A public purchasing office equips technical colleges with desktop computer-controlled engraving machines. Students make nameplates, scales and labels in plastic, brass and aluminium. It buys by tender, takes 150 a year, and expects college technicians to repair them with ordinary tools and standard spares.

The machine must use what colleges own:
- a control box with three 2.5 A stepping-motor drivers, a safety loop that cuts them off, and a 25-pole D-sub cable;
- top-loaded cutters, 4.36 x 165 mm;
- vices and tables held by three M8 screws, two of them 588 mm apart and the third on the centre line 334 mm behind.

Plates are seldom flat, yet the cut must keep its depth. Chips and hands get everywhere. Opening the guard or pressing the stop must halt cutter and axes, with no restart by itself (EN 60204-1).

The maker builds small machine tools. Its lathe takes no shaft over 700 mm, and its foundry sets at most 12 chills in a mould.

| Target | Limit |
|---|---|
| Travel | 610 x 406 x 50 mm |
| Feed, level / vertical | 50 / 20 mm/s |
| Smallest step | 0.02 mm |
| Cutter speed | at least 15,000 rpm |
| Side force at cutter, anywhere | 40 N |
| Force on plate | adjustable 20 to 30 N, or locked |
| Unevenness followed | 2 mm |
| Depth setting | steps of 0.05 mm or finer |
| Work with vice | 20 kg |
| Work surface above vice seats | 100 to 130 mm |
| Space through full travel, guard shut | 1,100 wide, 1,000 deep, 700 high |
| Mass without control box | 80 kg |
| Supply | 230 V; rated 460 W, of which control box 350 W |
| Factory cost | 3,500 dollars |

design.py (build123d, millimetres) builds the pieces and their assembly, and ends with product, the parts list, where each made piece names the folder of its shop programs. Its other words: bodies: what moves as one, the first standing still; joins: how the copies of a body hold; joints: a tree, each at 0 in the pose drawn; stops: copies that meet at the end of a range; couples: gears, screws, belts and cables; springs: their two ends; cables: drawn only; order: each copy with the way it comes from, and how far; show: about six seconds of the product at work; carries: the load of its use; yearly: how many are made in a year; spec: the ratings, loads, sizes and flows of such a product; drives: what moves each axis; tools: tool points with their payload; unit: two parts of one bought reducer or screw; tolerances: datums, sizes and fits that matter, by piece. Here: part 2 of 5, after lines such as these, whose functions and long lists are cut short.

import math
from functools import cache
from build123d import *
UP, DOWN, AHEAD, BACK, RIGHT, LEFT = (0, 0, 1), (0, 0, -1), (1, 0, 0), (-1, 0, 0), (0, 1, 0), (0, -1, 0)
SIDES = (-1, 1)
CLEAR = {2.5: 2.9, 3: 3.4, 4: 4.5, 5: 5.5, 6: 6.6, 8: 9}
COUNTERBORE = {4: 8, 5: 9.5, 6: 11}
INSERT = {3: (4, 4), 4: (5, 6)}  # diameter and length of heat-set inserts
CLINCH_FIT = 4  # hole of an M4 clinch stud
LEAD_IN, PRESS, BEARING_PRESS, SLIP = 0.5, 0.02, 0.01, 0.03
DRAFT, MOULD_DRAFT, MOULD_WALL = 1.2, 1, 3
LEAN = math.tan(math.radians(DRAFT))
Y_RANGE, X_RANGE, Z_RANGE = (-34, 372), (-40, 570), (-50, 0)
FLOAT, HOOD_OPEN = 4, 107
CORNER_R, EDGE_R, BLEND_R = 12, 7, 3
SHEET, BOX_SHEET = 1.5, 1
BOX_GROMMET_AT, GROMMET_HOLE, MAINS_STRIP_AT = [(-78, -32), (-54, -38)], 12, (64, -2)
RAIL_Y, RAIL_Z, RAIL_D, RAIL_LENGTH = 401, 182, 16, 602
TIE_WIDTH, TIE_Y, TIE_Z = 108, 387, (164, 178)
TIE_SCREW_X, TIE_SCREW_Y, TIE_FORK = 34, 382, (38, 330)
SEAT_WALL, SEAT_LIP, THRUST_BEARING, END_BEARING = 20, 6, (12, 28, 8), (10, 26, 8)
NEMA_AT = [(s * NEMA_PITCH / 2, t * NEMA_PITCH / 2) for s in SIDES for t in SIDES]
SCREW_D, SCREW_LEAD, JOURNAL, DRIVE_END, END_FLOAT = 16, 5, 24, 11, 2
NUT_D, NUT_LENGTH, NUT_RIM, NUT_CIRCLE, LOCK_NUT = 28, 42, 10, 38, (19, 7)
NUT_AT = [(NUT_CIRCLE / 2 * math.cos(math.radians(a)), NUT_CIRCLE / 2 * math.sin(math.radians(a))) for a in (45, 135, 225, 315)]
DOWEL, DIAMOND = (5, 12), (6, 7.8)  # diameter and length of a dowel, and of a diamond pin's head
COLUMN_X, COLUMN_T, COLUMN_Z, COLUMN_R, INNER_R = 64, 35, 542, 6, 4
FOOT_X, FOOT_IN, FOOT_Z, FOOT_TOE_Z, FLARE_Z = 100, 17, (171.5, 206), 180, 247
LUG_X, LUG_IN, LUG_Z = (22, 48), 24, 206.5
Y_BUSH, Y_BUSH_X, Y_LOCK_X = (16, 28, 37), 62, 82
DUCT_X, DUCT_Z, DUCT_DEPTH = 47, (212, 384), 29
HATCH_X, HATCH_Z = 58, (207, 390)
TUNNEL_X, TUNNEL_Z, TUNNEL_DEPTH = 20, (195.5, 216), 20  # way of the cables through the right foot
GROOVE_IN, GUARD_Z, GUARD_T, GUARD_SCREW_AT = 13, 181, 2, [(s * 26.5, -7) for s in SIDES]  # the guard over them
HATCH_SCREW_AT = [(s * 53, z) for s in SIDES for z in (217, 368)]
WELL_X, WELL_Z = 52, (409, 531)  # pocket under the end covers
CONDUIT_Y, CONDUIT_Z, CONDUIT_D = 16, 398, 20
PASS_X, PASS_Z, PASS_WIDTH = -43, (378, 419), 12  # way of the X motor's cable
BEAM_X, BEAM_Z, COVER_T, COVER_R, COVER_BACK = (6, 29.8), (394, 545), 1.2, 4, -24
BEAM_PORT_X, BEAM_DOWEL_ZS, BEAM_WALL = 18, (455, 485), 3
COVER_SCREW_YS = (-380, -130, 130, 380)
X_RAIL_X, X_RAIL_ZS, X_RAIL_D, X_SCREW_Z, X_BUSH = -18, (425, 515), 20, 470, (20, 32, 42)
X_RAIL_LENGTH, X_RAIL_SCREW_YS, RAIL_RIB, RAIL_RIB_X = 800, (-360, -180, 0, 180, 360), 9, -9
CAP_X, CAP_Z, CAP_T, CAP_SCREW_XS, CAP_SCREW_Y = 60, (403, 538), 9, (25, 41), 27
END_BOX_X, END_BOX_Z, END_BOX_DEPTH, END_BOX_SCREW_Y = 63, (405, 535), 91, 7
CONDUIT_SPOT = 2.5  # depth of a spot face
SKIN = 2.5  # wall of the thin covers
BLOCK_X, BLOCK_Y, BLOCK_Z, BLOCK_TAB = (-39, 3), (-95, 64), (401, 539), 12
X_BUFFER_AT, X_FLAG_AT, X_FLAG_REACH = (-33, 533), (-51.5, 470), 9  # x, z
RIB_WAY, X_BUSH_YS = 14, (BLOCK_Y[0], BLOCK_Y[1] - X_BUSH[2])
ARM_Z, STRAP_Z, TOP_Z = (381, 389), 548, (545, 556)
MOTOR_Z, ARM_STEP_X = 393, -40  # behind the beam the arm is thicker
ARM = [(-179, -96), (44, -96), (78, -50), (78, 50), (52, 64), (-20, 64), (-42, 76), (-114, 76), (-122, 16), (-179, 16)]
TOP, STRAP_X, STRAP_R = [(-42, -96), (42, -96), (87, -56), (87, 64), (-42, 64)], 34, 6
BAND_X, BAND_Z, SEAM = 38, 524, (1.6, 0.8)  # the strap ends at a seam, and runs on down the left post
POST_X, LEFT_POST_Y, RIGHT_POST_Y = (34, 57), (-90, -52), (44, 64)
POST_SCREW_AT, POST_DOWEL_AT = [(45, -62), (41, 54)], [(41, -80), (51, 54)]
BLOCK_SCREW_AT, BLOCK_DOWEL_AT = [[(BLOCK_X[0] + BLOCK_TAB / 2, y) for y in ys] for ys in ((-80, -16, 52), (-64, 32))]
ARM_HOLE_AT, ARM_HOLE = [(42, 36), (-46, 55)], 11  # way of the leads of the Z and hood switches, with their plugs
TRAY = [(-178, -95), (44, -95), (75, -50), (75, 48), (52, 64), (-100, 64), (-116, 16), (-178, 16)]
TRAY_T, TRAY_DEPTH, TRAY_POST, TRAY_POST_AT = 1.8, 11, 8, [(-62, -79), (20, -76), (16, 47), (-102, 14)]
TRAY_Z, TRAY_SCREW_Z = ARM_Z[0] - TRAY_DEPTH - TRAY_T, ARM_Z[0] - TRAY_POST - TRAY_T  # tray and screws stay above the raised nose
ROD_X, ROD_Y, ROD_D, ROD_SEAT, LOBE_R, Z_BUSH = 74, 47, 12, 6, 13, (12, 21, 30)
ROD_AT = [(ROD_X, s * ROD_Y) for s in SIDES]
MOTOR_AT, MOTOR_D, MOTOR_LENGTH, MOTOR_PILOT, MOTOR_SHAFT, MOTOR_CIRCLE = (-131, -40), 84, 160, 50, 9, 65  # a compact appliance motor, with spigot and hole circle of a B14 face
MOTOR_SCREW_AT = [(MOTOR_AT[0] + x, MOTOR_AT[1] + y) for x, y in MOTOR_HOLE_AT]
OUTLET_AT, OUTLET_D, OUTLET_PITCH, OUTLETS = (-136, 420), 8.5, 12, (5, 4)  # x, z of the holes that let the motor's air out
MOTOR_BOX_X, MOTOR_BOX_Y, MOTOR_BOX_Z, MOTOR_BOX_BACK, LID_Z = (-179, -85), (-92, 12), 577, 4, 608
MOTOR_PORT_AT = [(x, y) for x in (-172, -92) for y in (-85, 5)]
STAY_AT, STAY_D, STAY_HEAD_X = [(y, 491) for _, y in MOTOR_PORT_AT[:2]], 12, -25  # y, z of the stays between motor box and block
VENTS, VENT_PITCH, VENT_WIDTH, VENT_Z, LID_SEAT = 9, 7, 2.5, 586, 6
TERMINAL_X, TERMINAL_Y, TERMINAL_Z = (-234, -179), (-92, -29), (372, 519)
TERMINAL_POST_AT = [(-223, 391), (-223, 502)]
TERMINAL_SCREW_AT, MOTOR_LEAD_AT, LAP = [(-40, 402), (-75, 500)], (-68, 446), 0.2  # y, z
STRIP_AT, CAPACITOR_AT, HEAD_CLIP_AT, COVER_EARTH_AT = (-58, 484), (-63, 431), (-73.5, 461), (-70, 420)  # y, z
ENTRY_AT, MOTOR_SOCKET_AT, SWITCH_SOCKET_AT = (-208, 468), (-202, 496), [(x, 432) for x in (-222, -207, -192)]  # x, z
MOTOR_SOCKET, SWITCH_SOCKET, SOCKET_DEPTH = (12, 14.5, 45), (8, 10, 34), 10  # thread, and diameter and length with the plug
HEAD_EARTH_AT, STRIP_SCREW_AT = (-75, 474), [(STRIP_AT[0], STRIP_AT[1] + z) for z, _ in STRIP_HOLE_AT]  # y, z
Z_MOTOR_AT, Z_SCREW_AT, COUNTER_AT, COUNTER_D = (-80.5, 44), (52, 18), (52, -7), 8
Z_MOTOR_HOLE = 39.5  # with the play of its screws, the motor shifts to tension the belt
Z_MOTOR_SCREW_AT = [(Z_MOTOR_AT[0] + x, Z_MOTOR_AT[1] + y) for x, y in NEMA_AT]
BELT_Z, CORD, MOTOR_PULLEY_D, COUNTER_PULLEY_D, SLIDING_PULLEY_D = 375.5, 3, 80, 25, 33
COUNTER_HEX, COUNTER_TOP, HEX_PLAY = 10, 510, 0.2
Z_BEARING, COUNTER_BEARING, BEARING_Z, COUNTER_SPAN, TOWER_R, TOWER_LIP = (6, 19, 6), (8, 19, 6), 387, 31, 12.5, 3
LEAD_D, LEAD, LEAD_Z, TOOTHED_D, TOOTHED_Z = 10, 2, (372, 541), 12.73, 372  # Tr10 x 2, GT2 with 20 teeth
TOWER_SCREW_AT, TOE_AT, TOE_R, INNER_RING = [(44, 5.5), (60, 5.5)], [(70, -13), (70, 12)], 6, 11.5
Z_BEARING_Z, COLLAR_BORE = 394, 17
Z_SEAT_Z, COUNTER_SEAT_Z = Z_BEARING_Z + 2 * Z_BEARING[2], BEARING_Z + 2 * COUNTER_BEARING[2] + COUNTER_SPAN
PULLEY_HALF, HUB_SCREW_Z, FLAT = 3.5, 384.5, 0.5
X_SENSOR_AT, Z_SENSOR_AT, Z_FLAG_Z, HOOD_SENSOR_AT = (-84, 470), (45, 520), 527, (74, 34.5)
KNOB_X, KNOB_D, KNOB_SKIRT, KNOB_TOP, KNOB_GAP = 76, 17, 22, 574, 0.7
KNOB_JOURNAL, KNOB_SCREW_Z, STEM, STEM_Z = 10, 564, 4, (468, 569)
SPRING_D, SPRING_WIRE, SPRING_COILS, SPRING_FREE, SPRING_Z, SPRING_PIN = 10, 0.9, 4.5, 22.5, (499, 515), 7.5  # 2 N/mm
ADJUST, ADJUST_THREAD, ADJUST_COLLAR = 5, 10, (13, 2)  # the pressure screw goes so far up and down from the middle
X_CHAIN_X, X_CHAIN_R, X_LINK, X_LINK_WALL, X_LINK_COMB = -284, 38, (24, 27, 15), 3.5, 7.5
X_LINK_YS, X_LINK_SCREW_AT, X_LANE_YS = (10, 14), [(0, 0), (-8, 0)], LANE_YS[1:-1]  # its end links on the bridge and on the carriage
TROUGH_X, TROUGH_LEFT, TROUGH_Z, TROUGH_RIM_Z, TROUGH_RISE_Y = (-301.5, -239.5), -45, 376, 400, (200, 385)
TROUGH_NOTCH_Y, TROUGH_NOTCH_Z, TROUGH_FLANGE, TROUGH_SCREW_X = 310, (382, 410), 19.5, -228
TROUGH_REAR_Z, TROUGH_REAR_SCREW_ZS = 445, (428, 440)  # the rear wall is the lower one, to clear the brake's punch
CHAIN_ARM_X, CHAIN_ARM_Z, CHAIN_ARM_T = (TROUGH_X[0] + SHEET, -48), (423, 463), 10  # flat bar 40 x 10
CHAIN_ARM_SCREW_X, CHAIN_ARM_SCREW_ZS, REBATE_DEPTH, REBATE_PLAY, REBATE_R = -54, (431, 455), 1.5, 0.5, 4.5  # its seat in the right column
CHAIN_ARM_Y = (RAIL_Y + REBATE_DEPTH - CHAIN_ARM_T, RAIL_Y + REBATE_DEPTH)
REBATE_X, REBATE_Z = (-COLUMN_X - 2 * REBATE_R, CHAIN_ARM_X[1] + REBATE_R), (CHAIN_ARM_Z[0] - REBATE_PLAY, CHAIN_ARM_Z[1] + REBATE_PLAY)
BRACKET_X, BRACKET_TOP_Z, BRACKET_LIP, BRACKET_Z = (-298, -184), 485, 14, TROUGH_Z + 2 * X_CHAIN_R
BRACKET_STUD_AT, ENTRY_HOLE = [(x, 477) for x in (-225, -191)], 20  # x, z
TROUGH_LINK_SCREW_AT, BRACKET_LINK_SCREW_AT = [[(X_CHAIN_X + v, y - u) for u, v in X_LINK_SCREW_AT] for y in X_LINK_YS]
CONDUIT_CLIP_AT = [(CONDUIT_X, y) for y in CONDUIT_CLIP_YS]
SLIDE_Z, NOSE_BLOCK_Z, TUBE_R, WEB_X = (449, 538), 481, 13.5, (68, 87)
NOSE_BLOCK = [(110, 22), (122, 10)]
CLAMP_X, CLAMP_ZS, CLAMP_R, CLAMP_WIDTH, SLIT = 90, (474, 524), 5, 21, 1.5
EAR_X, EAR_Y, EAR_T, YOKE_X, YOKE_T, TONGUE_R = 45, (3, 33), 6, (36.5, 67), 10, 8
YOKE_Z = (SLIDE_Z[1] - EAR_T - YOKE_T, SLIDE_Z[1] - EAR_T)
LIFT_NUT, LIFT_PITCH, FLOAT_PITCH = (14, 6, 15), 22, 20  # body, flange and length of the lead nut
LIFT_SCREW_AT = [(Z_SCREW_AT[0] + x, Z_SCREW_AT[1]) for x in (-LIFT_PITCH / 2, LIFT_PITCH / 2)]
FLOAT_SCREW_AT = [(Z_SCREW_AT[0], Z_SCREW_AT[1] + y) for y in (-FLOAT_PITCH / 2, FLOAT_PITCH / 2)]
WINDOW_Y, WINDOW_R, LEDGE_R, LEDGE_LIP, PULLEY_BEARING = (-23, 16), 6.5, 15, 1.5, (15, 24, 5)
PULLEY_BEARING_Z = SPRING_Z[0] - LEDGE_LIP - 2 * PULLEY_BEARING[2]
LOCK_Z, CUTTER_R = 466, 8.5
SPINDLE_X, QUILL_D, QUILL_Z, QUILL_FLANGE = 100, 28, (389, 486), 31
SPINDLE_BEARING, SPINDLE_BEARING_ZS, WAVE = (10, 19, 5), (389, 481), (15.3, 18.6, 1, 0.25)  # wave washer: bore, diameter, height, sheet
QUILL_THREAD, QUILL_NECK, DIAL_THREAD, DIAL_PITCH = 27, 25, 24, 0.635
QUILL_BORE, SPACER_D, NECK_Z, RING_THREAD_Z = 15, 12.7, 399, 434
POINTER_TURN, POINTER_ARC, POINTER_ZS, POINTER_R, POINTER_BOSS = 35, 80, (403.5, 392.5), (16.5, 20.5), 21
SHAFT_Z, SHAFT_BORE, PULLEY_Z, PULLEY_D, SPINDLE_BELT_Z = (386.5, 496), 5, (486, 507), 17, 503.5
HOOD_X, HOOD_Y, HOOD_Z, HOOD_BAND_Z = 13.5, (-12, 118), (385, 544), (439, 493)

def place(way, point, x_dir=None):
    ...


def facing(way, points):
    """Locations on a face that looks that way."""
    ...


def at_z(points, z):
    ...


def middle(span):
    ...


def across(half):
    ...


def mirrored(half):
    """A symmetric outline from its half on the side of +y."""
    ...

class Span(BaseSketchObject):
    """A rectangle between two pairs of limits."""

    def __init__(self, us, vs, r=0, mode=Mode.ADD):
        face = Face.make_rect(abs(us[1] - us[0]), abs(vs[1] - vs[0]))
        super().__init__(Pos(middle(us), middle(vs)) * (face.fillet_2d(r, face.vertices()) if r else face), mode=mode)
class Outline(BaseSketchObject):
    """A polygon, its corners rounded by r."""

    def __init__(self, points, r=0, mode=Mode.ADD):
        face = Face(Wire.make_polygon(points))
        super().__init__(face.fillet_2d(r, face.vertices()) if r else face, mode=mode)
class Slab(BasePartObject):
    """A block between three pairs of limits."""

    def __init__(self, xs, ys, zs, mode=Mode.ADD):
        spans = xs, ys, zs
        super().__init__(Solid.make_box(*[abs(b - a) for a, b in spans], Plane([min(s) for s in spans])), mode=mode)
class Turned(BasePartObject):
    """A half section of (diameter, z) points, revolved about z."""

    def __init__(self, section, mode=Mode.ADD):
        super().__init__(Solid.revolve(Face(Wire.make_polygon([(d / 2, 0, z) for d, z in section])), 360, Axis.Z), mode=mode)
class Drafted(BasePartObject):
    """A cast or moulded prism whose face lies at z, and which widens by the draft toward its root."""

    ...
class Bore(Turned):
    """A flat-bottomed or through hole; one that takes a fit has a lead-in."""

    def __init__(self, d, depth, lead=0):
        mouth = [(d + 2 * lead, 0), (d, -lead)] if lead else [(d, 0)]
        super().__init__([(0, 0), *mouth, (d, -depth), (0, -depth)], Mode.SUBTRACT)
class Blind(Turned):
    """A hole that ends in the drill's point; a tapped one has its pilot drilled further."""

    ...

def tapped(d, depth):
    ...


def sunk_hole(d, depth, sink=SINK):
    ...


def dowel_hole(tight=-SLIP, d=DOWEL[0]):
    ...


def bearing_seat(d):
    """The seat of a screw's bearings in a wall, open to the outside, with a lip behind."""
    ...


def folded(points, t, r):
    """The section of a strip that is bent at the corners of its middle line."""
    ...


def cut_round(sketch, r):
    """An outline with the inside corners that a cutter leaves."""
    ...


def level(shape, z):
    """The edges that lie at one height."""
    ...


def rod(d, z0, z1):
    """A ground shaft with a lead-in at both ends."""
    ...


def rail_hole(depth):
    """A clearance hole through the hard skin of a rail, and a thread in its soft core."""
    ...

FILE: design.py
# ---------------------------------------------------------------- bridge

@cache
def column_casting():
    """One casting serves both sides."""
    inset = COLUMN_T * LEAN
    step = FOOT_IN * LEAN
    with BuildSketch() as side:
        Span(across(FOOT_X - inset), (FOOT_Z[0] - 12, FOOT_Z[1] - inset))
        Span(across(COLUMN_X - inset), (FOOT_Z[0], COLUMN_Z - inset))
        fillet(side.vertices().filter_by_position(Axis.Y, FOOT_Z[0], COLUMN_Z), COLUMN_R)
    with BuildSketch() as foot:
        Span(across(FOOT_X - inset - step), (FOOT_Z[0] - 12, FOOT_Z[1] - inset - step))
        fillet(foot.vertices().group_by(Axis.Y)[-1], COLUMN_R - step)
    with BuildSketch() as lugs:
        for s in SIDES:
            Span([s * x for x in LUG_X], (TIE_Z[1] - 1.5, LUG_Z + 1.5), 3)
    with BuildSketch() as duct:
        Span(across(DUCT_X), DUCT_Z, 8)
    with BuildSketch() as well:
        Span(across(WELL_X - 2), (WELL_Z[0] + 2, WELL_Z[1] - 2), 7)
    with BuildPart() as casting:
        with Locations(Plane.XZ):
            Drafted(side.sketch, 0, -COLUMN_T)
        fillet(casting.faces().sort_by(Axis.Y)[-1].edges().filter_by_position(Axis.Z, FOOT_Z[0], COLUMN_Z + 1), COLUMN_R)
        fillet([e for e in casting.faces().sort_by(Axis.Y)[0].edges() if e.center().Z > FLARE_Z], INNER_R)
        with Locations(Plane.XZ):
            Drafted(foot.sketch, FOOT_IN, -INNER_R - 0.5)
        split(bisect_by=Plane((0, COLUMN_T - COLUMN_R, FOOT_Z[0]), AHEAD, (0, FOOT_TOE_Z - FOOT_Z[0], FOOT_IN + COLUMN_T - COLUMN_R)))
        split(bisect_by=Plane((0, COLUMN_T - COLUMN_R, FOOT_Z[0]), AHEAD, (0, -LEAN, 1)))
        for s in SIDES:  # gussets
            root = [(s * x, INNER_R + 1, z) for x in (HATCH_X + 0.5, COLUMN_X - 0.7) for z in (FOOT_Z[1] - 3, FLARE_Z + 12)]
            ConvexPolyhedron(root + [(s * x, 1 - FOOT_IN, FOOT_Z[1] - 3) for x in (HATCH_X + 1, COLUMN_X - 1.2)], align=None)
        with Locations(Plane.XZ):
            Drafted(lugs.sketch, LUG_IN, -COLUMN_R)
            Drafted(well.sketch, -SEAT_WALL - 1.5, -COLUMN_T - 1, Mode.SUBTRACT)
            Drafted(duct.sketch, -DUCT_DEPTH, 3, Mode.SUBTRACT)
        for y in (DUCT_DEPTH, SEAT_WALL + 1.5):
            fillet(casting.faces().filter_by(Plane.XZ).sort_by(lambda f: abs(f.center().Y - y))[0].edges(), BLEND_R)
    return casting.part


def column(s):
    """What both columns have machined; s turns the bridge's x into the column's."""
    with BuildPart() as piece:
        add(column_casting())
        for zs in ((0, TIE_Z[1]), (LUG_Z, LUG_Z + 5)):  # seats of the cross-tie and of its screws
            Slab(across(LUG_X[1] + 4), (-LUG_IN, 0), zs, mode=Mode.SUBTRACT)
        with BuildSketch(Plane.XZ):
            Span(across(HATCH_X), HATCH_Z, 6.5)
        extrude(amount=-SHEET, mode=Mode.SUBTRACT)
        with BuildSketch(Plane.XZ.offset(-SEAT_WALL)):
            Span(across(WELL_X), WELL_Z, 8.5)
        extrude(amount=-COLUMN_T, mode=Mode.SUBTRACT)
        for t in SIDES:
            with facing((t, 0, 0), [(t * FOOT_X, 0, RAIL_Z)]):
                Bore(Y_BUSH[1], FOOT_X - Y_BUSH_X)
                Bore(RAIL_D + 6, FOOT_X)
        with facing(RIGHT, [(x, COLUMN_T, RAIL_Z) for x in across(Y_LOCK_X)]):
            Bore(5, COLUMN_T - RAIL_D / 2)
        with facing(DOWN, [(x, TIE_SCREW_Y - RAIL_Y, TIE_Z[1]) for x in across(TIE_SCREW_X)]):
            Bore(CLEAR[5], LUG_Z - TIE_Z[1])
        with facing(LEFT, [(x, SHEET, z) for x, z in HATCH_SCREW_AT]):
            tapped(4, 10)
        with facing(LEFT, [(s * BEAM_PORT_X, 0, z) for z in X_RAIL_ZS]):
            Bore(CLEAR[8], SEAT_WALL)
        for z, fit in zip(BEAM_DOWEL_ZS, (SLIP, -PRESS)):
            with facing(LEFT, [(s * BEAM_PORT_X, 0, z)]):
                Bore(DOWEL[0] + fit, SEAT_WALL, 0.3)
        with facing(LEFT, [(s * X_BUFFER_AT[0], 0, X_BUFFER_AT[1])]):
            tapped(4, 11)
    return piece.part


def make_left_column():
    with BuildPart() as left:
        add(column(-1))
        with facing(RIGHT, [(-X_RAIL_X, SEAT_WALL, X_SCREW_Z)]):
            bearing_seat(END_BEARING[1])
        with facing(UP, [(-x, CAP_SCREW_Y, COLUMN_Z) for x in CAP_SCREW_XS]):
            Bore(CLEAR[4], COLUMN_Z - WELL_Z[1] + 1)
        with facing(LEFT, [(-X_FLAG_AT[0], 0, X_FLAG_AT[1])]):
            tapped(5, 13)
    return left.part


def make_right_column():
    with BuildPart() as right:
        add(column(1))
        with facing(RIGHT, [(X_RAIL_X, SEAT_WALL, X_SCREW_Z)]):
            bearing_seat(THRUST_BEARING[1])
        with facing(RIGHT, [(X_RAIL_X + x, SEAT_WALL, X_SCREW_Z + z) for x, z in NEMA_AT]):
            tapped(5, 15)
        with BuildSketch(Plane.XZ):
            Span((PASS_X - PASS_WIDTH / 2, PASS_X + PASS_WIDTH / 2), PASS_Z, 4.5)
        extrude(amount=-DUCT_DEPTH, mode=Mode.SUBTRACT)
        with BuildSketch(Plane.XZ.offset(FOOT_IN)):
            Span(across(TUNNEL_X), TUNNEL_Z, 6.5)
        extrude(amount=-FOOT_IN - TUNNEL_DEPTH, mode=Mode.SUBTRACT)
        Slab(across(TUNNEL_X), (-FOOT_IN, -GROOVE_IN), (FOOT_Z[0], TUNNEL_Z[1]), mode=Mode.SUBTRACT)
        with facing(UP, at_z(GUARD_SCREW_AT, LUG_Z)):
            tapped(3, 8)
        with facing(BACK, [(-COLUMN_X, CONDUIT_Y, CONDUIT_Z)]):
            Bore(29, CONDUIT_SPOT)
            Bore(CONDUIT_D, COLUMN_X - DUCT_X + 4)
        with BuildSketch(Plane.XZ):  # seat of the chain arm
            Span(REBATE_X, REBATE_Z, REBATE_R)
        extrude(amount=-REBATE_DEPTH, mode=Mode.SUBTRACT)
        with facing(LEFT, [(CHAIN_ARM_SCREW_X, REBATE_DEPTH, z) for z in CHAIN_ARM_SCREW_ZS]):
            tapped(5, 12)
    return right.part


def make_chain_arm():
    """Reaches back from the right column, past the carriage, and holds the trough.."""
    with BuildPart() as arm:
        Slab(CHAIN_ARM_X, CHAIN_ARM_Y, CHAIN_ARM_Z)
        for x, d in ((CHAIN_ARM_SCREW_X, CLEAR[5]), (TROUGH_SCREW_X, 4)):
            with facing(LEFT, [(x, CHAIN_ARM_Y[0], z) for z in CHAIN_ARM_SCREW_ZS]):
                Bore(d, CHAIN_ARM_T)
        with facing(BACK, [(CHAIN_ARM_X[0], middle(CHAIN_ARM_Y), z) for z in TROUGH_REAR_SCREW_ZS]):
            tapped(4, 10)
    return arm.part


def make_chain_trough():
    """Carries the conduit and the lower run of the X chain. Its walls rise to the arm, and the conduit enters by a notch in the front one.."""
    t, (rear, front), (face, right), top = SHEET, TROUGH_X, CHAIN_ARM_Y, CHAIN_ARM_Z[1]
    with BuildPart() as trough:
        with BuildSketch(Plane.XZ.offset(-right)):
            add(folded([(rear + t / 2, TROUGH_REAR_Z), (rear + t / 2, TROUGH_Z - t / 2), (front - t / 2, TROUGH_Z - t / 2), (front - t / 2, top)], t, t))
        extrude(amount=right - TROUGH_LEFT)
        with BuildSketch(Plane.YZ.offset(rear)):
            Outline([(TROUGH_LEFT, TROUGH_RIM_Z), (TROUGH_RISE_Y[0], TROUGH_RIM_Z), (TROUGH_RISE_Y[1], top), (TROUGH_LEFT, top)])
        extrude(amount=front - rear, mode=Mode.SUBTRACT)
        fillet(trough.edges().filter_by(Axis.X).group_by(Axis.Y)[0].group_by(Axis.Z)[-1], 8)
        with BuildSketch(Plane.YZ.offset(front)):
            Span((TROUGH_NOTCH_Y, right + 10), TROUGH_NOTCH_Z, 5)
            Span((TROUGH_RISE_Y[1], right), (TROUGH_NOTCH_Z[1], top))
        extrude(amount=-t, mode=Mode.SUBTRACT)
        with BuildSketch(Plane.XY.offset(top)):
            add(folded([(front - t / 2, TROUGH_RISE_Y[1]), (front - t / 2, face - t / 2), (front + TROUGH_FLANGE, face - t / 2)], t, t))
        extrude(amount=TROUGH_NOTCH_Z[1] - top)
        with facing(BACK, [(rear, middle(CHAIN_ARM_Y), z) for z in TROUGH_REAR_SCREW_ZS]):
            Bore(CLEAR[4], t)
        with facing(RIGHT, [(TROUGH_SCREW_X, face, z) for z in CHAIN_ARM_SCREW_ZS]):
            Bore(CLEAR[5], t)
        for points, d in ((TROUGH_LINK_SCREW_AT, CLEAR[3]), (CONDUIT_CLIP_AT, CLEAR[4])):
            with facing(UP, at_z(points, TROUGH_Z)):
                Bore(d, t)
    return trough.part


def make_column_cover():
    with BuildPart() as cover:
        with BuildSketch():
            Span(across(HATCH_X - 0.5), (HATCH_Z[0] + 0.5, HATCH_Z[1] - 0.5), 6)
            with Locations(HATCH_SCREW_AT):
                Circle(CLEAR[4] / 2, mode=Mode.SUBTRACT)
        extrude(amount=SHEET)
    return cover.part


def beam_extrusion():
    """It lies under the cover."""
    zs = (BEAM_Z[0] + COVER_T, BEAM_Z[1] - COVER_T)
    webs = [(zs[0], zs[0] + 12)] + [(z - 6, z + 6) for z in sorted(X_RAIL_ZS + BEAM_DOWEL_ZS)] + [(zs[1] - BEAM_WALL, zs[1])]
    with BuildPart() as profile:
        with BuildSketch(Plane.XZ) as section:
            Span(BEAM_X, zs)
            fillet(section.vertices().group_by(Axis.X)[-1], COVER_R + 0.5)
            for below, above in zip(webs, webs[1:]):
                Span((BEAM_X[0] + BEAM_WALL, BEAM_X[1] - BEAM_WALL), (below[1], above[0]), 2, mode=Mode.SUBTRACT)
            for z in X_RAIL_ZS:
                Span((RAIL_RIB_X, BEAM_X[0]), (z - RAIL_RIB / 2, z + RAIL_RIB / 2))
        extrude(amount=RAIL_Y, both=True)
    return profile.part


def make_beam():
    with BuildPart() as beam:
        add(beam_extrusion())
        with facing(RIGHT, [(X_RAIL_X, RAIL_Y, z) for z in X_RAIL_ZS]):  # seats of the rails
            Bore(X_RAIL_D, 2 * RAIL_Y)
        with facing(AHEAD, [(BEAM_X[1], y, z) for z in X_RAIL_ZS for y in X_RAIL_SCREW_YS]):
            sunk_hole(5, BEAM_X[1] - RAIL_RIB_X)
        for s in SIDES:
            with facing((0, s, 0), [(BEAM_PORT_X, s * RAIL_Y, z) for z in X_RAIL_ZS]):
                tapped(8, 22)
            for z, tight, d in zip(BEAM_DOWEL_ZS, (PRESS, -SLIP), (DOWEL[0], DIAMOND[0])):
                with facing((0, s, 0), [(BEAM_PORT_X, s * RAIL_Y, z)]):
                    dowel_hole(tight, d)
        with facing(DOWN, [(BEAM_PORT_X, y, BEAM_Z[0] + COVER_T) for y in COVER_SCREW_YS]):
            Bore(4, 13)
    return beam.part


def make_beam_cover():
    x, low, high = BEAM_X[1] + COVER_T / 2, BEAM_Z[0] + COVER_T / 2, BEAM_Z[1] - COVER_T / 2
    with BuildPart() as cover:
        with BuildSketch(Plane.XZ):
            add(folded([(COVER_BACK, low), (x, low), (x, high), (COVER_BACK, high)], COVER_T, COVER_R))
        extrude(amount=RAIL_Y - 0.5, both=True)
        with facing(DOWN, [(BEAM_PORT_X, y, BEAM_Z[0]) for y in COVER_SCREW_YS]):
            Bore(CLEAR[4], COVER_T)
    return cover.part


def make_x_rail():
    with BuildPart() as rail:
        rod(X_RAIL_D, *across(X_RAIL_LENGTH / 2))
        with facing(AHEAD, [(X_RAIL_D / 2, 0, z) for z in X_RAIL_SCREW_YS]):
            rail_hole(14)
    return rail.part


def end_cap_form(wall):
    """The cap as one solid; with a wall, the room inside it."""
    with BuildPart() as form:
        with BuildSketch(Plane.XZ.offset(-COLUMN_T)):
            Span(across(CAP_X - wall), (CAP_Z[0] + wall, CAP_Z[1] - wall), 8 - wall)
        extrude(amount=wall - CAP_T)
        fillet(form.faces().sort_by(Axis.Y)[-1].edges(), 6 - wall)
    return form.part


def make_end_cap():
    inside = (SEAT_WALL + 2, COLUMN_T + CAP_T - 1)
    with BuildPart() as cap:
        add(end_cap_form(0))
        add(end_cap_form(SKIN), mode=Mode.SUBTRACT)
        with BuildSketch(Plane.XZ.offset(-inside[0])):  # tab
            Span((-CAP_SCREW_XS[1] - 5, -CAP_SCREW_XS[0] + 6), (WELL_Z[1] - 8.5, WELL_Z[1]))
            Span(across(WELL_X - 0.5), WELL_Z, 8.5, mode=Mode.INTERSECT)
        extrude(amount=inside[0] - inside[1])
        for x in across(CAP_X / 2):  # lugs that centre it in the well
            Slab((x - 5, x + 5), (COLUMN_T - 4, inside[1]), (WELL_Z[0] + 0.3, WELL_Z[0] + 3))
        with facing(UP, [(-x, CAP_SCREW_Y, WELL_Z[1]) for x in CAP_SCREW_XS]):
            Bore(INSERT[4][0], 9)
    return cap.part


def end_box_form(wall):
    """The X motor's cover as one solid; with a wall, the room inside it. It has its full width at the screws."""
    top = COLUMN_T + END_BOX_DEPTH - wall
    inset = wall + (top - COLUMN_T - END_BOX_SCREW_Y - 2) * math.tan(math.radians(MOULD_DRAFT))
    with BuildSketch() as crown:
        Span(across(END_BOX_X - inset), (END_BOX_Z[0] + inset, END_BOX_Z[1] - inset), 8 - wall)
    with BuildPart() as form:
        with Locations(Plane.XZ):
            Drafted(crown.sketch, -top, -COLUMN_T, angle=MOULD_DRAFT)
        fillet(form.faces().sort_by(Axis.Y)[-1].edges(), 6 - wall)
    return form.part


def make_end_box():
    with BuildPart() as box:
        add(end_box_form(0))
        add(end_box_form(MOULD_WALL), mode=Mode.SUBTRACT)
        for s in SIDES:
            with facing((s, 0, 0), [(s * (END_BOX_X + 1), COLUMN_T + END_BOX_SCREW_Y, X_SCREW_Z)]):
                Bore(CLEAR[4], 2 * MOULD_WALL)
        with facing(DOWN, [(X_RAIL_X, COLUMN_T + END_BOX_DEPTH * 0.6, END_BOX_Z[0])]):  # vents
            with GridLocations(14, 20, 4, 2):
                Bore(7, 2 * MOULD_WALL)
    return box.part

# ---------------------------------------------------------------- carriage

def make_carriage_block():
    tab = BLOCK_X[0] + BLOCK_TAB
    with BuildPart() as block:
        with BuildSketch(Plane.XZ.offset(-BLOCK_Y[1])):
            Span(BLOCK_X, BLOCK_Z)
            Span((BLOCK_X[0], tab), (ARM_Z[1], STRAP_Z))
        extrude(amount=BLOCK_Y[1] - BLOCK_Y[0])
        half = (BLOCK_Y[1] - BLOCK_Y[0]) / 2
        for way, y in ((LEFT, BLOCK_Y[0]), (RIGHT, BLOCK_Y[1])):
            with facing(way, [(X_RAIL_X, y, z) for z in X_RAIL_ZS]):
                Bore(X_BUSH[1], X_BUSH[2], LEAD_IN)
                Bore(X_RAIL_D + 4, half)
            with facing(way, [(X_RAIL_X, y, X_SCREW_Z)]):
                Bore(SCREW_D + 8, half)
        for z in X_RAIL_ZS:
            Slab((X_RAIL_X, BLOCK_X[1]), BLOCK_Y, (z - RIB_WAY / 2, z + RIB_WAY / 2), mode=Mode.SUBTRACT)
        with facing(BACK, [(BLOCK_X[0], y + X_BUSH[2] / 2, z) for y in X_BUSH_YS for z in X_RAIL_ZS]):
            Bore(5, X_RAIL_X - BLOCK_X[0])
        with facing(RIGHT, [(X_RAIL_X, BLOCK_Y[1], X_SCREW_Z)]):
            Bore(NUT_D + 0.04, NUT_LENGTH - NUT_RIM + 2, LEAD_IN)
        with facing(RIGHT, [(X_RAIL_X + x, BLOCK_Y[1], X_SCREW_Z + z) for x, z in NUT_AT]):
            tapped(5, 12)
        with facing(DOWN, at_z(BLOCK_SCREW_AT, ARM_Z[1])):
            tapped(5, 14)
        with facing(DOWN, at_z(BLOCK_DOWEL_AT, ARM_Z[1])):
            dowel_hole()
        with facing(UP, at_z(BLOCK_SCREW_AT, STRAP_Z)):
            tapped(4, 10)
        with facing(BACK, [(BLOCK_X[0], *X_SENSOR_AT)]):
            tapped(3, 7)
        with facing(AHEAD, [(BLOCK_X[1], y, z) for y, z in STAY_AT]):
            Bore(COUNTERBORE[5], BLOCK_X[1] - STAY_HEAD_X)
            Bore(CLEAR[5], BLOCK_X[1] - BLOCK_X[0])
    return block.part

def make_carriage_arm():
    """The plate under the beam: it carries both motors, the belt drives and the Z rods."""
    t = MOTOR_Z - ARM_Z[0]
    with BuildSketch() as plan:
        Outline(ARM, 4.5)
        with Locations(ROD_AT):
            Circle(LOBE_R)
    with BuildPart() as arm:
        with BuildSketch(Plane.XY.offset(MOTOR_Z)):
            add(cut_round(plan.sketch, 6.5))
        extrude(amount=-t)
        Slab((ARM_STEP_X, SPINDLE_X), across(2 * ROD_X), (ARM_Z[1], MOTOR_Z), mode=Mode.SUBTRACT)
        through = [([MOTOR_AT], MOTOR_PILOT + 0.05, LEAD_IN), ([Z_MOTOR_AT], Z_MOTOR_HOLE, 0), (POST_SCREW_AT, CLEAR[6], 0), (BLOCK_SCREW_AT, CLEAR[5], 0),
                   (Z_MOTOR_SCREW_AT + TRAY_POST_AT, 4, 0), ([HOOD_SENSOR_AT], 3, 0), (ARM_HOLE_AT, ARM_HOLE, 0), ([Z_SCREW_AT, COUNTER_AT], COLLAR_BORE, 0)]
        for points, d, lead in through:
            with facing(UP, at_z(points, MOTOR_Z)):
                Bore(d, t, lead)
        with facing(UP, at_z(BLOCK_DOWEL_AT + POST_DOWEL_AT, ARM_Z[1])):
            Bore(DOWEL[0] - PRESS, t, 0.3)
        for points, d in ((MOTOR_SCREW_AT, 5), (MOTOR_PORT_AT + TOWER_SCREW_AT, 4)):  # the belts run just under these screws
            with facing(DOWN, at_z(points, ARM_Z[0])):
                sunk_hole(d, t)
        with facing(UP, at_z([Z_SCREW_AT, COUNTER_AT], ARM_Z[1])):
            Bore(Z_BEARING[1], ARM_Z[1] - BEARING_Z, 0.3)
        with facing(UP, at_z(ROD_AT, ARM_Z[1])):
            Bore(ROD_D + 0.02, ROD_SEAT, LEAD_IN)
        with facing(BACK, [(ARM[0][0], MOTOR_AT[1], HUB_SCREW_Z)]):  # way to the set screw of the motor's pulley
            Bore(CLEAR[4], MOTOR_AT[0] - ARM[0][0])
    return arm.part


def tray_form(wall, trim=0):
    """The hollow of the belt tray; with a wall, its outside."""
    with BuildPart() as form:
        with BuildSketch(mode=Mode.PRIVATE) as plan:
            Outline(TRAY, 10)
            offset(amount=wall - TRAY_T - 1)
        prism = Solid.extrude(Pos(0, 0, TRAY_Z + TRAY_T - wall) * plan.sketch.face(), (0, 0, TRAY_DEPTH + wall + trim))
        add(prism.draft([f for f in prism.faces() if abs(f.normal_at().Z) < 0.5], Plane((0, 0, TRAY_Z + TRAY_T), z_dir=DOWN), 3))
        fillet(form.faces().sort_by(Axis.Z)[0].edges(), 2 + wall)
        seat, rise = 10 + 0.8 * (TRAY_T - wall), TRAY_DEPTH - TRAY_POST
        with Locations(at_z(TRAY_POST_AT, TRAY_Z + TRAY_T - wall)):  # dimples for the screws' heads
            Turned([(0, 0), (seat + 2 * rise, 0), (seat, rise), (0, rise)], Mode.SUBTRACT)
    return form.part


def make_belt_tray():
    with BuildPart() as tray:
        add(tray_form(TRAY_T, -0.3))  # its rim stays clear of the arm
        add(tray_form(0), mode=Mode.SUBTRACT)
        with facing(DOWN, at_z(TRAY_POST_AT, TRAY_SCREW_Z)):
            Bore(CLEAR[5], TRAY_T)
    return tray.part


def post_outline(side):
    """The left post has a slanted face, on which the open hood rests."""
    if side > 0:
        return [(POST_X[0], RIGHT_POST_Y[0]), (POST_X[1], RIGHT_POST_Y[0]), (POST_X[1], RIGHT_POST_Y[1]), (POST_X[0], RIGHT_POST_Y[1])]
    turn, flank = math.radians(HOOD_OPEN - MOULD_DRAFT - 90), HOOD_Y[0] - HOOD_X * math.sin(math.radians(MOULD_DRAFT))
    knee = -ROD_Y - (ROD_X - POST_X[1] + flank / math.cos(turn)) / math.tan(turn)
    toe = POST_X[1] - (knee - LEFT_POST_Y[0]) * math.tan(turn)
    return [(POST_X[0], LEFT_POST_Y[0]), (toe, LEFT_POST_Y[0]), (POST_X[1], knee), (POST_X[1], LEFT_POST_Y[1]), (POST_X[0], LEFT_POST_Y[1])]


def post(side):
    with BuildPart() as piece:
        with BuildSketch(Plane.XY.offset(ARM_Z[1])):
            Outline(post_outline(side))
        extrude(amount=TOP_Z[0] - ARM_Z[1])
        for way, z in ((DOWN, ARM_Z[1]), (UP, TOP_Z[0])):
            with facing(way, [(*POST_SCREW_AT[side > 0], z)]):
                tapped(6, 14)
            with facing(way, [(*POST_DOWEL_AT[side > 0], z)]):
                dowel_hole(PRESS if way == UP else -SLIP)
        if side > 0:
            with facing(LEFT, [(Z_SENSOR_AT[0], RIGHT_POST_Y[0], Z_SENSOR_AT[1])]):
                tapped(3, 7)
        else:
            Slab((POST_X[0], BAND_X), (TOP[0][1], LEFT_POST_Y[0]), (BAND_Z, TOP_Z[0]))
    return piece.part


def make_left_post():
    return post(-1)


def make_right_post():
    return post(1)


def make_top_plate():
    """Holds the Z rods, and reaches over the beam to the carriage block."""
    t = TOP_Z[1] - TOP_Z[0]
    with BuildPart() as plate:
        with BuildSketch(Plane.XY.offset(TOP_Z[0])) as plan:
            Outline(TOP)
            fillet(plan.vertices().filter_by_position(Axis.X, 0, ROD_X + 20), 4)
        extrude(amount=t)
        fillet(plate.edges().group_by(Axis.X)[0].sort_by(Axis.Z)[-1], STRAP_R)
        Slab((TOP[0][0] - 1, STRAP_X), across(ROD_X * 2), (TOP_Z[0], STRAP_Z), mode=Mode.SUBTRACT)
        Slab((BAND_X, BAND_X + SEAM[0]), across(ROD_X * 2), (TOP_Z[1] - SEAM[1], TOP_Z[1]), mode=Mode.SUBTRACT)
        for points, d in ((BLOCK_SCREW_AT, 4), (POST_SCREW_AT, 6)):
            with facing(UP, at_z(points, TOP_Z[1])):
                Bore(CLEAR[d], t)
                Bore(COUNTERBORE[d], d)
        with facing(UP, at_z(ROD_AT, TOP_Z[1])):
            Bore(ROD_D + 0.02, t, LEAD_IN)
        with facing(UP, [(KNOB_X, 0, TOP_Z[1])]):
            Bore(KNOB_JOURNAL, t, 0.3)
        with facing(DOWN, at_z(POST_DOWEL_AT, TOP_Z[0])):
            dowel_hole()
        with facing(AHEAD, [(TOP[2][0], y, middle(TOP_Z)) for _, y in ROD_AT]):
            Bore(4, TOP[2][0] - ROD_X)
    return plate.part


def make_z_rod():
    with BuildPart() as shaft:
        rod(ROD_D, ARM_Z[1] - ROD_SEAT, TOP_Z[1])
    return shaft.part


def hull_of(circles):
    """The ends of the tangents round a ring of circles, which are given anticlockwise."""
    ends = []
    for (a, ra), (b, rb) in zip(circles, circles[1:] + circles[:1]):
        turn = math.atan2(b[1] - a[1], b[0] - a[0]) - math.acos((ra - rb) / math.dist(a, b))
        ends += [(x + r * math.cos(turn), y + r * math.sin(turn)) for (x, y), r in ((a, ra), (b, rb))]
    return ends


def make_bearing_block():
    """Bearings of the lead screw and the countershaft."""
    with BuildPart() as block:
        with BuildSketch(Plane.XY.offset(ARM_Z[1])):
            for points, r in (([Z_SCREW_AT, COUNTER_AT], TOWER_R), (TOE_AT, TOE_R)):
                with Locations(points):
                    Circle(r)
            Outline(hull_of([(COUNTER_AT, TOWER_R), *[(p, TOE_R) for p in TOE_AT], (Z_SCREW_AT, TOWER_R)]))
        extrude(amount=SLIDE_Z[0] + Z_RANGE[0] - ARM_Z[1])
        with BuildSketch(Plane.XY.offset(ARM_Z[1])):
            SlotCenterPoint((Z_SCREW_AT[0], middle((Z_SCREW_AT[1], COUNTER_AT[1]))), Z_SCREW_AT, 2 * TOWER_R)
        extrude(amount=Z_SEAT_Z + TOWER_LIP - ARM_Z[1])
        for point, seat in ((Z_SCREW_AT, Z_SEAT_Z), (COUNTER_AT, COUNTER_SEAT_Z)):
            with Locations((*point, ARM_Z[1])):
                Cylinder(TOWER_R, seat + TOWER_LIP - ARM_Z[1], align=(Align.CENTER, Align.CENTER, Align.MIN))
            with facing(DOWN, [(*point, ARM_Z[1])]):
                Bore(Z_BEARING[1] - BEARING_PRESS, seat - ARM_Z[1], LEAD_IN)
                Bore(16, seat + TOWER_LIP - ARM_Z[1])
        with facing(DOWN, at_z(TOWER_SCREW_AT, ARM_Z[1])):
            Bore(4, Z_SEAT_Z + TOWER_LIP - ARM_Z[1])
    return block.part


def make_countershaft():
    """The sliding pulley rides up and down its greased hexagon with the slide.."""
    d, h, low = COUNTER_D, COUNTER_HEX, BELT_Z - PULLEY_HALF
    with BuildPart() as shaft:
        hexagon(h, low, COUNTER_TOP)
        Turned([(0, low), (d - 2 * LEAD_IN, low), (d, low + LEAD_IN), (d, COUNTER_SEAT_Z), (h + 2, COUNTER_SEAT_Z), (h + 2, COUNTER_TOP - 1.5), (h - 1, COUNTER_TOP), (0, COUNTER_TOP)], Mode.INTERSECT)
    return shaft.part


def sleeve(bore, d, z0, z1):
    with BuildPart() as tube:
        Turned([(bore, z0), (d, z0), (d, z1), (bore, z1)])
    return tube.part


def make_counter_spacer():
    return sleeve(COUNTER_D + 0.2, INNER_RING, BEARING_Z + COUNTER_BEARING[2], COUNTER_SEAT_Z - COUNTER_BEARING[2])


def make_bearing_collar():
    """Centres the bearing block on the arm, and holds up the lead screw's bearings.."""
    return sleeve(COLLAR_BORE, Z_BEARING[1] - SLIP, BEARING_Z, Z_BEARING_Z)


def make_stay():
    """Ties the motor box to the carriage block, so that it can't rock at the motor's speed.."""
    return sleeve(CLEAR[5], STAY_D, 0, BLOCK_X[0] - MOTOR_BOX_X[1])


def groove(d, z):
    """The groove of a round belt."""
    with Locations((0, 0, z)):
        Torus(d / 2, CORD / 2, mode=Mode.SUBTRACT)
        Turned([(d, -CORD / 2), (d + 2 * CORD, -CORD / 2), (d + 2 * CORD, CORD / 2), (d, CORD / 2)], Mode.SUBTRACT)


def belt_pulley(d, z, bore, above, below=()):
    """A grooved disc; above and below list the steps of its hub, upward."""
    low, high = z - PULLEY_HALF, z + PULLEY_HALF
    section = [*below, (d + 1, low), (d + 1, high), *above]
    with BuildPart() as pulley:
        Turned([(bore, section[0][1]), *section, (bore, section[-1][1])])
        groove(d, z)
    return pulley.part


def make_motor_pulley():
    hub = 20
    with BuildPart() as pulley:
        add(belt_pulley(MOTOR_PULLEY_D, BELT_Z, MOTOR_SHAFT + 0.02, [(hub, BELT_Z + PULLEY_HALF), (hub, ARM_Z[1])]))
        with facing(BACK, [(-hub / 2, 0, HUB_SCREW_Z)]):
            Bore(4, hub / 2)
    return pulley.part


def make_counter_pulley():
    """Pressed onto the countershaft, against its bearings.."""
    hub, step = COLLAR_BORE - 2, BEARING_Z - 1
    return belt_pulley(COUNTER_PULLEY_D, BELT_Z, COUNTER_D - SLIP, [(hub, BELT_Z + PULLEY_HALF), (hub, step), (INNER_RING, step), (INNER_RING, BEARING_Z)])


def make_sliding_pulley():
    """It turns in the slide's ledge, level with the spindle's pulley, and takes its drive from the countershaft's hexagon.."""
    d, low, seat = PULLEY_BEARING[0] + BEARING_PRESS, PULLEY_BEARING_Z, SPRING_Z[0] - LEDGE_LIP
    hub = [(d - 0.6, low - 2.5), (d, low - 2.2), (d, low - 1.1), (14.3, low - 1.1), (14.3, low), (d, low), (d, seat), (d + 2.5, seat), (d + 2.5, SPINDLE_BELT_Z - PULLEY_HALF)]  # groove of a circlip DIN 471 15
    with BuildPart() as pulley:
        add(belt_pulley(SLIDING_PULLEY_D, SPINDLE_BELT_Z, COUNTER_HEX, [], hub))
        hexagon(COUNTER_HEX + HEX_PLAY, low - 3, COUNTER_TOP, Mode.SUBTRACT)
    return pulley.part


def make_motor_box():
    with BuildSketch() as hollow:
        Span((MOTOR_BOX_X[0] + MOTOR_BOX_BACK, MOTOR_BOX_X[1] - SKIN), (MOTOR_BOX_Y[0] + SKIN, MOTOR_BOX_Y[1] - SKIN))
        with Locations(MOTOR_PORT_AT):
            RectangleRounded(11, 11, 3, mode=Mode.SUBTRACT)
    with BuildPart() as box:
        with BuildSketch(Plane.XY.offset(MOTOR_Z)):
            Span(MOTOR_BOX_X, MOTOR_BOX_Y, 4)
            add(hollow.sketch, mode=Mode.SUBTRACT)
        extrude(amount=MOTOR_BOX_Z - MOTOR_Z)
        with facing(AHEAD, [(MOTOR_BOX_X[1], y, z) for y, z in STAY_AT]):
            Bore(5, 15)
        for way, z in ((DOWN, MOTOR_Z), (UP, MOTOR_BOX_Z)):
            with facing(way, at_z(MOTOR_PORT_AT, z)):
                tapped(4, 12)
        for points, d in ((TERMINAL_SCREW_AT + [HEAD_EARTH_AT, HEAD_CLIP_AT, CAPACITOR_AT], 4), (STRIP_SCREW_AT, 2.5), ([MOTOR_LEAD_AT], GROMMET_HOLE + 8)):
            with facing(BACK, [(MOTOR_BOX_X[0], y, z) for y, z in points]):
                Bore(d, MOTOR_BOX_BACK)
        with Locations(place(RIGHT, (OUTLET_AT[0], MOTOR_BOX_Y[1], OUTLET_AT[1]), AHEAD)), GridLocations(OUTLET_PITCH, OUTLET_PITCH, *OUTLETS):
            Bore(OUTLET_D, SKIN)
    return box.part


def make_motor_lid():
    with BuildPart() as lid:
        with BuildSketch(Plane.XY.offset(MOTOR_BOX_Z)):
            Span(MOTOR_BOX_X, MOTOR_BOX_Y, 4)
        extrude(amount=LID_Z - MOTOR_BOX_Z)
        chamfer(level(lid, LID_Z), 2)
        chamfer(level(lid, MOTOR_BOX_Z), 0.6)
        with BuildSketch(Plane.XY.offset(MOTOR_BOX_Z)):
            Span((MOTOR_BOX_X[0] + SKIN, MOTOR_BOX_X[1] - SKIN), (MOTOR_BOX_Y[0] + SKIN, MOTOR_BOX_Y[1] - SKIN))
            with Locations(MOTOR_PORT_AT):
                RectangleRounded(12, 12, 3, mode=Mode.SUBTRACT)
        extrude(amount=LID_Z - SKIN - MOTOR_BOX_Z, mode=Mode.SUBTRACT)
        with facing(UP, at_z(MOTOR_PORT_AT, LID_Z)):
            Bore(COUNTERBORE[4], LID_Z - MOTOR_BOX_Z - LID_SEAT)
            Bore(CLEAR[4], LID_Z - MOTOR_BOX_Z)
        for y, s in zip(MOTOR_BOX_Y, SIDES):
            with BuildSketch(Plane.XZ.offset(-y)):
                with Locations((middle(MOTOR_BOX_X), VENT_Z + 15)):
                    with GridLocations(VENT_PITCH, 0, VENTS, 1):
                        SlotOverall(30, VENT_WIDTH, rotation=90)
            extrude(amount=s * 5, mode=Mode.SUBTRACT)
    return lid.part


def make_terminal_box():
    """Its corners are closed, and the cover laps over its top and bottom."""
    t = SHEET
    front, right, left, rear = TERMINAL_X[1], TERMINAL_Y[1], TERMINAL_Y[0] + t + 1, TERMINAL_X[0] + t + LAP
    low, high = TERMINAL_Z[0] + t + LAP, TERMINAL_Z[1] - t - LAP
    with BuildPart() as box:
        with BuildSketch(Plane.XZ.offset(-left)):
            add(folded([(rear, low + t / 2), (front - t / 2, low + t / 2), (front - t / 2, high - t / 2), (rear, high - t / 2)], t, t))
        extrude(amount=left - right + 2 * t)
        with BuildSketch(Plane.XY.offset(low + 2 * t)):
            add(folded([(front - t / 2, middle(TERMINAL_Y)), (front - t / 2, right - t / 2), (rear, right - t / 2)], t, t))
        extrude(amount=high - low - 4 * t)
        Slab((rear, front - 2 * t), (right - t, right), (low, high))
        for zs in ((low, low + t), (high - t, high)):
            Slab((rear, front - 2 * t), (left, right - t - LAP), zs)
        for points, d in ((TERMINAL_SCREW_AT + [HEAD_EARTH_AT, HEAD_CLIP_AT, CAPACITOR_AT], CLEAR[4]), (STRIP_SCREW_AT, CLEAR[2.5]), ([MOTOR_LEAD_AT], GROMMET_HOLE)):
            with facing(AHEAD, [(front, y, z) for y, z in points]):
                Bore(d, t)
        for points, d in ((TERMINAL_POST_AT, CLEAR[4]), ([ENTRY_AT], ENTRY_HOLE), (BRACKET_STUD_AT, CLINCH_FIT), ([MOTOR_SOCKET_AT], MOTOR_SOCKET[0] + 0.2), (SWITCH_SOCKET_AT, SWITCH_SOCKET[0] + 0.2)):
            with facing(RIGHT, [(x, right, z) for x, z in points]):
                Bore(d, t)
    return box.part


def make_terminal_cover():
    t = SHEET
    left, rear, low, high = TERMINAL_Y[0] + t / 2, TERMINAL_X[0] + t / 2, TERMINAL_Z[0] + t / 2, TERMINAL_Z[1] - t / 2
    with BuildPart() as cover:
        with BuildSketch(Plane.YZ.offset(TERMINAL_X[0] + 2 * t)):
            add(folded([(TERMINAL_Y[1], low), (left, low), (left, high), (TERMINAL_Y[1], high)], t, t))
        extrude(amount=TERMINAL_X[1] - TERMINAL_X[0] - 2 * t - LAP)
        with BuildSketch(Plane.XY.offset(TERMINAL_Z[0] + 2 * t)):
            add(folded([(middle(TERMINAL_X), left), (rear, left), (rear, TERMINAL_Y[1] - 0.5)], t, t))  # it ends short of the chain bracket
        extrude(amount=TERMINAL_Z[1] - TERMINAL_Z[0] - 4 * t)
        with facing(LEFT, [(x, TERMINAL_Y[0], z) for x, z in TERMINAL_POST_AT]):
            Bore(CLEAR[4], t)
        with facing(BACK, [(TERMINAL_X[0], *COVER_EARTH_AT)]):
            Bore(CLINCH_FIT, t)
    return cover.part


def make_chain_bracket():
    """Reaches from the terminal box over the trough, and takes the X chain's upper end along.."""
    t, (rear, front), wall, reach = SHEET, BRACKET_X, TERMINAL_Y[1], X_LINK_YS[1] + X_LINK[0] / 2
    with BuildPart() as bracket:
        with BuildSketch(Plane.YZ.offset(rear)):
            add(folded([(wall + t / 2, BRACKET_TOP_Z), (wall + t / 2, BRACKET_Z - t / 2), (reach, BRACKET_Z - t / 2)], t, t))
        extrude(amount=front - rear)
        with BuildSketch(Plane.XY.offset(BRACKET_Z)):
            Outline([(front, wall + BRACKET_LIP), (front, reach), (2 * X_CHAIN_X - rear, reach)])
        extrude(amount=-t, mode=Mode.SUBTRACT)
        with BuildSketch(Plane.XZ.offset(-wall)):
            Outline([(rear, BRACKET_Z - t + BRACKET_LIP), (TERMINAL_X[0], BRACKET_TOP_Z), (rear, BRACKET_TOP_Z)])
        extrude(amount=-t, mode=Mode.SUBTRACT)
        for points, d in ((BRACKET_STUD_AT, CLEAR[4]), ([ENTRY_AT], ENTRY_HOLE)):
            with facing(LEFT, [(x, wall, z) for x, z in points]):
                Bore(d, t)
        with facing(UP, at_z(BRACKET_LINK_SCREW_AT, BRACKET_Z)):
            Bore(CLEAR[3], t)
    return bracket.part


def make_pressure_knob():
    """It turns in the top plate between a wave washer and a circlip, and works the pressure screw by its stem at any height of the slide."""
    d, top, clip = KNOB_JOURNAL - 0.05, TOP_Z[1] + KNOB_GAP, TOP_Z[0]
    with BuildPart() as knob:
        Turned([(0, clip - 2.5), (d - 0.6, clip - 2.5), (d, clip - 2.2), (d, clip - 1.1), (9.6, clip - 1.1), (9.6, clip), (d, clip), (d, top),
                (KNOB_SKIRT, top), (KNOB_SKIRT, top + 2.5), (KNOB_D, top + 2.5), (KNOB_D, KNOB_TOP - 1), (KNOB_D - 2, KNOB_TOP), (0, KNOB_TOP)])
        with facing(DOWN, [(0, 0, clip - 2.5)]):
            Blind(STEM + 0.7, STEM_Z[1] - clip + 2.5)
        with facing(RIGHT, [(0, KNOB_D / 2, KNOB_SCREW_Z)]):
            Bore(3, KNOB_D / 2)
    return knob.part


def make_pressure_stem():
    with BuildPart() as stem:
        hexagon(STEM, *STEM_Z)
    return stem.part


def make_pressure_screw():
    """Backed out, its collar stops under the yoke."""
    d, (collar, t), tip, seat, top = ADJUST_THREAD, ADJUST_COLLAR, SPRING_Z[0] + ADJUST, SPRING_Z[1], YOKE_Z[1]
    with BuildPart() as screw:
        Turned([(0, tip), (SPRING_PIN - 0.6, tip), (SPRING_PIN, tip + 0.3), (SPRING_PIN, seat), (collar, seat), (collar, seat + t), (d - 1.6, seat + t), (d - 1.6, seat + t + 1.5), (d, seat + t + 1.5),
                (d, top - LEAD_IN), (d - 2 * LEAD_IN, top), (0, top)])
        with facing(DOWN, [(0, 0, tip)]):
            Blind(STEM + 1, YOKE_Z[0] - tip)
        hexagon(STEM + 0.1, tip, top, Mode.SUBTRACT)
    return screw.part


def make_yoke():
    """It rides on the lead nut and lifts the slide by its ear."""
    front, (left, right) = YOKE_X[1], EAR_Y
    with BuildSketch() as plan:
        Span(YOKE_X, EAR_Y, 5)
        Outline([(front - 8, left), (front + 1, -TONGUE_R), (KNOB_X, -TONGUE_R), (KNOB_X, TONGUE_R), (front - 8, TONGUE_R)])
        with Locations((KNOB_X, 0)):
            Circle(TONGUE_R)
    with BuildPart() as yoke:
        with BuildSketch(Plane.XY.offset(YOKE_Z[0])):
            add(cut_round(plan.sketch, 2.6))
        extrude(amount=YOKE_T)
        with facing(DOWN, [(*Z_SCREW_AT, YOKE_Z[0])]):
            Bore(LIFT_NUT[0] + 0.05, YOKE_T, LEAD_IN)
        for points, d in ((LIFT_SCREW_AT, CLEAR[3]), (FLOAT_SCREW_AT, 3), ([(KNOB_X, 0)], ADJUST_THREAD)):
            with facing(UP, at_z(points, YOKE_Z[1])):
                Bore(d, YOKE_T)
        with facing(RIGHT, [(Z_SENSOR_AT[0], right, Z_FLAG_Z)]):
            tapped(3, 7)
    return yoke.part


def make_pressure_spring():
    """3 to 23 N over the pressure screw's travel, besides the slide's 13 N of weight.."""
    return sleeve(SPRING_D - 2 * SPRING_WIRE, SPRING_D, 0, SPRING_Z[1] - SPRING_Z[0])


# ---------------------------------------------------------------- Z slide and spindle

def make_z_slide():
    front, flat = WEB_X[1], CLAMP_WIDTH / 2
    with BuildSketch() as body:
        Span(WEB_X, across(ROD_Y))
        for x, y in ROD_AT:
            with Locations((x, y)):
                Circle(TUBE_R)
            Outline([(x, y - TUBE_R), (front - 3, y - TUBE_R), (front, y - flat), (front, y + flat), (front - 3, y + TUBE_R), (x, y + TUBE_R)])
        Span((front, SPINDLE_X), across(2 * ROD_Y), mode=Mode.SUBTRACT)
    with BuildSketch(Plane.XZ) as bosses:
        with Locations([(CLAMP_X, z) for z in CLAMP_ZS]):
            Circle(CLAMP_R)
        Span((front - 8, front), SLIDE_Z)
        fillet([v for v in bosses.vertices() if abs(v.X - front) < 0.01 and SLIDE_Z[0] < v.Y < SLIDE_Z[1]], 4.2)
    with BuildSketch() as ear:
        add(body.sketch)
        Outline([(EAR_X, EAR_Y[0]), (ROD_X, EAR_Y[0]), (ROD_X, ROD_Y), (ROD_X - TUBE_R, ROD_Y), (ROD_X - TUBE_R, EAR_Y[1]), (EAR_X, EAR_Y[1])])
    with BuildSketch() as ledge:  # carries the sliding pulley
        add(body.sketch)
        with Locations(COUNTER_AT):
            Circle(LEDGE_R)
        Span((COUNTER_AT[0], ROD_X), (COUNTER_AT[1] - LEDGE_R, COUNTER_AT[1] + LEDGE_R))
    with BuildPart() as slide:
        with BuildSketch(Plane.XY.offset(SLIDE_Z[0])):
            add(cut_round(body.sketch, CUTTER_R))
        extrude(amount=SLIDE_Z[1] - SLIDE_Z[0])
        with BuildSketch(Plane.XY.offset(PULLEY_BEARING_Z)):
            add(cut_round(ledge.sketch, CUTTER_R))
        extrude(amount=SPRING_Z[0] - PULLEY_BEARING_Z)
        with BuildSketch(Plane.XY.offset(SLIDE_Z[1])):
            add(cut_round(ear.sketch, CUTTER_R))
        extrude(amount=-EAR_T)
        with BuildSketch(Plane.XY.offset(SLIDE_Z[0])):
            Outline(mirrored([(front - 1, NOSE_BLOCK[0][1]), *NOSE_BLOCK][::-1]))
        extrude(amount=NOSE_BLOCK_Z - SLIDE_Z[0])
        for _, y in ROD_AT:
            extrude(Pos(0, y, 0) * bosses.sketch, flat, both=True)
        for way, z in zip((DOWN, UP), SLIDE_Z):
            with facing(way, at_z(ROD_AT, z)):
                Bore(Z_BUSH[1], Z_BUSH[2], 0.3)
                Bore(Z_BUSH[1] - 2, (SLIDE_Z[1] - SLIDE_Z[0]) / 2)
        for x, y in ROD_AT:
            s = math.copysign(1, y)
            with facing((0, s, 0), [(CLAMP_X, y + s * flat, z) for z in CLAMP_ZS]):
                Bore(CLEAR[3], flat)
                Bore(3, CLAMP_WIDTH)
            Slab((x, CLAMP_X + CLAMP_R + 1), (y - SLIT / 2, y + SLIT / 2), SLIDE_Z, mode=Mode.SUBTRACT)
        with facing(UP, [(SPINDLE_X, 0, SLIDE_Z[1])]):
            Bore(QUILL_FLANGE + 2, SLIDE_Z[1] - NOSE_BLOCK_Z)
        with facing(DOWN, [(SPINDLE_X, 0, SLIDE_Z[0])]):
            Bore(QUILL_D, NOSE_BLOCK_Z - SLIDE_Z[0], LEAD_IN)
        with facing(DOWN, [(*COUNTER_AT, PULLEY_BEARING_Z)]):
            Bore(PULLEY_BEARING[1] - PRESS, 2 * PULLEY_BEARING[2], 0.3)
            Bore(PULLEY_BEARING[1] - 2, SPRING_Z[0] - PULLEY_BEARING_Z)
        for points, d in (([(KNOB_X, 0)], ADJUST_THREAD + 1), ([Z_SCREW_AT], LEAD_D + 1), (FLOAT_SCREW_AT, 4.2), (LIFT_SCREW_AT[1:], 6.5)):
            with facing(UP, at_z(points, SLIDE_Z[1])):
                Bore(d, EAR_T)
        with facing(DOWN, [(KNOB_X, 0, SLIDE_Z[0])]):  # way of the stem
            Bore(STEM + 1.5, SPRING_Z[0] - SLIDE_Z[0])
        with BuildSketch(Plane.YZ.offset(WEB_X[0])):  # room of belt, spring and tongue; with the slide down, a new belt slips in under the spring
            Span(WINDOW_Y, (SPRING_Z[0], YOKE_Z[1]), WINDOW_R)
        extrude(amount=front - WEB_X[0], mode=Mode.SUBTRACT)
        for way in (RIGHT, (1, -1, 0)):
            with Locations(place(way, (SPINDLE_X, 0, LOCK_Z)) * Pos(0, 0, QUILL_D)):
                Bore(4, QUILL_D)
    return slide.part


def make_quill():
    """The spindle's housing; the ring nut draws its flange onto the slide. The upper bearing slides in its seat, on a wave washer."""
    low, high, seat, fit = *QUILL_Z, SPINDLE_BEARING[1] - BEARING_PRESS, QUILL_D - 0.03
    sliding, floor = SPINDLE_BEARING[1] + BEARING_PRESS, SPINDLE_BEARING_ZS[1] - WAVE[2]
    with BuildPart() as quill:
        Turned([(seat, low), (DIAL_THREAD, low), (DIAL_THREAD, NECK_Z - 1.5), (DIAL_THREAD - 1, NECK_Z - 1.5), (DIAL_THREAD - 1, NECK_Z), (QUILL_NECK, NECK_Z), (QUILL_NECK, RING_THREAD_Z),
                (QUILL_THREAD, RING_THREAD_Z), (QUILL_THREAD, SLIDE_Z[0] - 1), (QUILL_THREAD - 1.6, SLIDE_Z[0] - 1), (QUILL_THREAD - 1.6, SLIDE_Z[0] + 1), (QUILL_THREAD, SLIDE_Z[0] + 1), (fit, SLIDE_Z[0] + 2.5), (fit, NOSE_BLOCK_Z),
                (QUILL_FLANGE, NOSE_BLOCK_Z), (QUILL_FLANGE, high), (sliding, high), (sliding, floor), (QUILL_BORE, floor), (QUILL_BORE, low + SPINDLE_BEARING[2]), (seat, low + SPINDLE_BEARING[2])])
        with facing(AHEAD, [(QUILL_NECK / 2, 0, POINTER_ZS[0])]):
            Bore(3, QUILL_NECK / 2)
    return quill.part
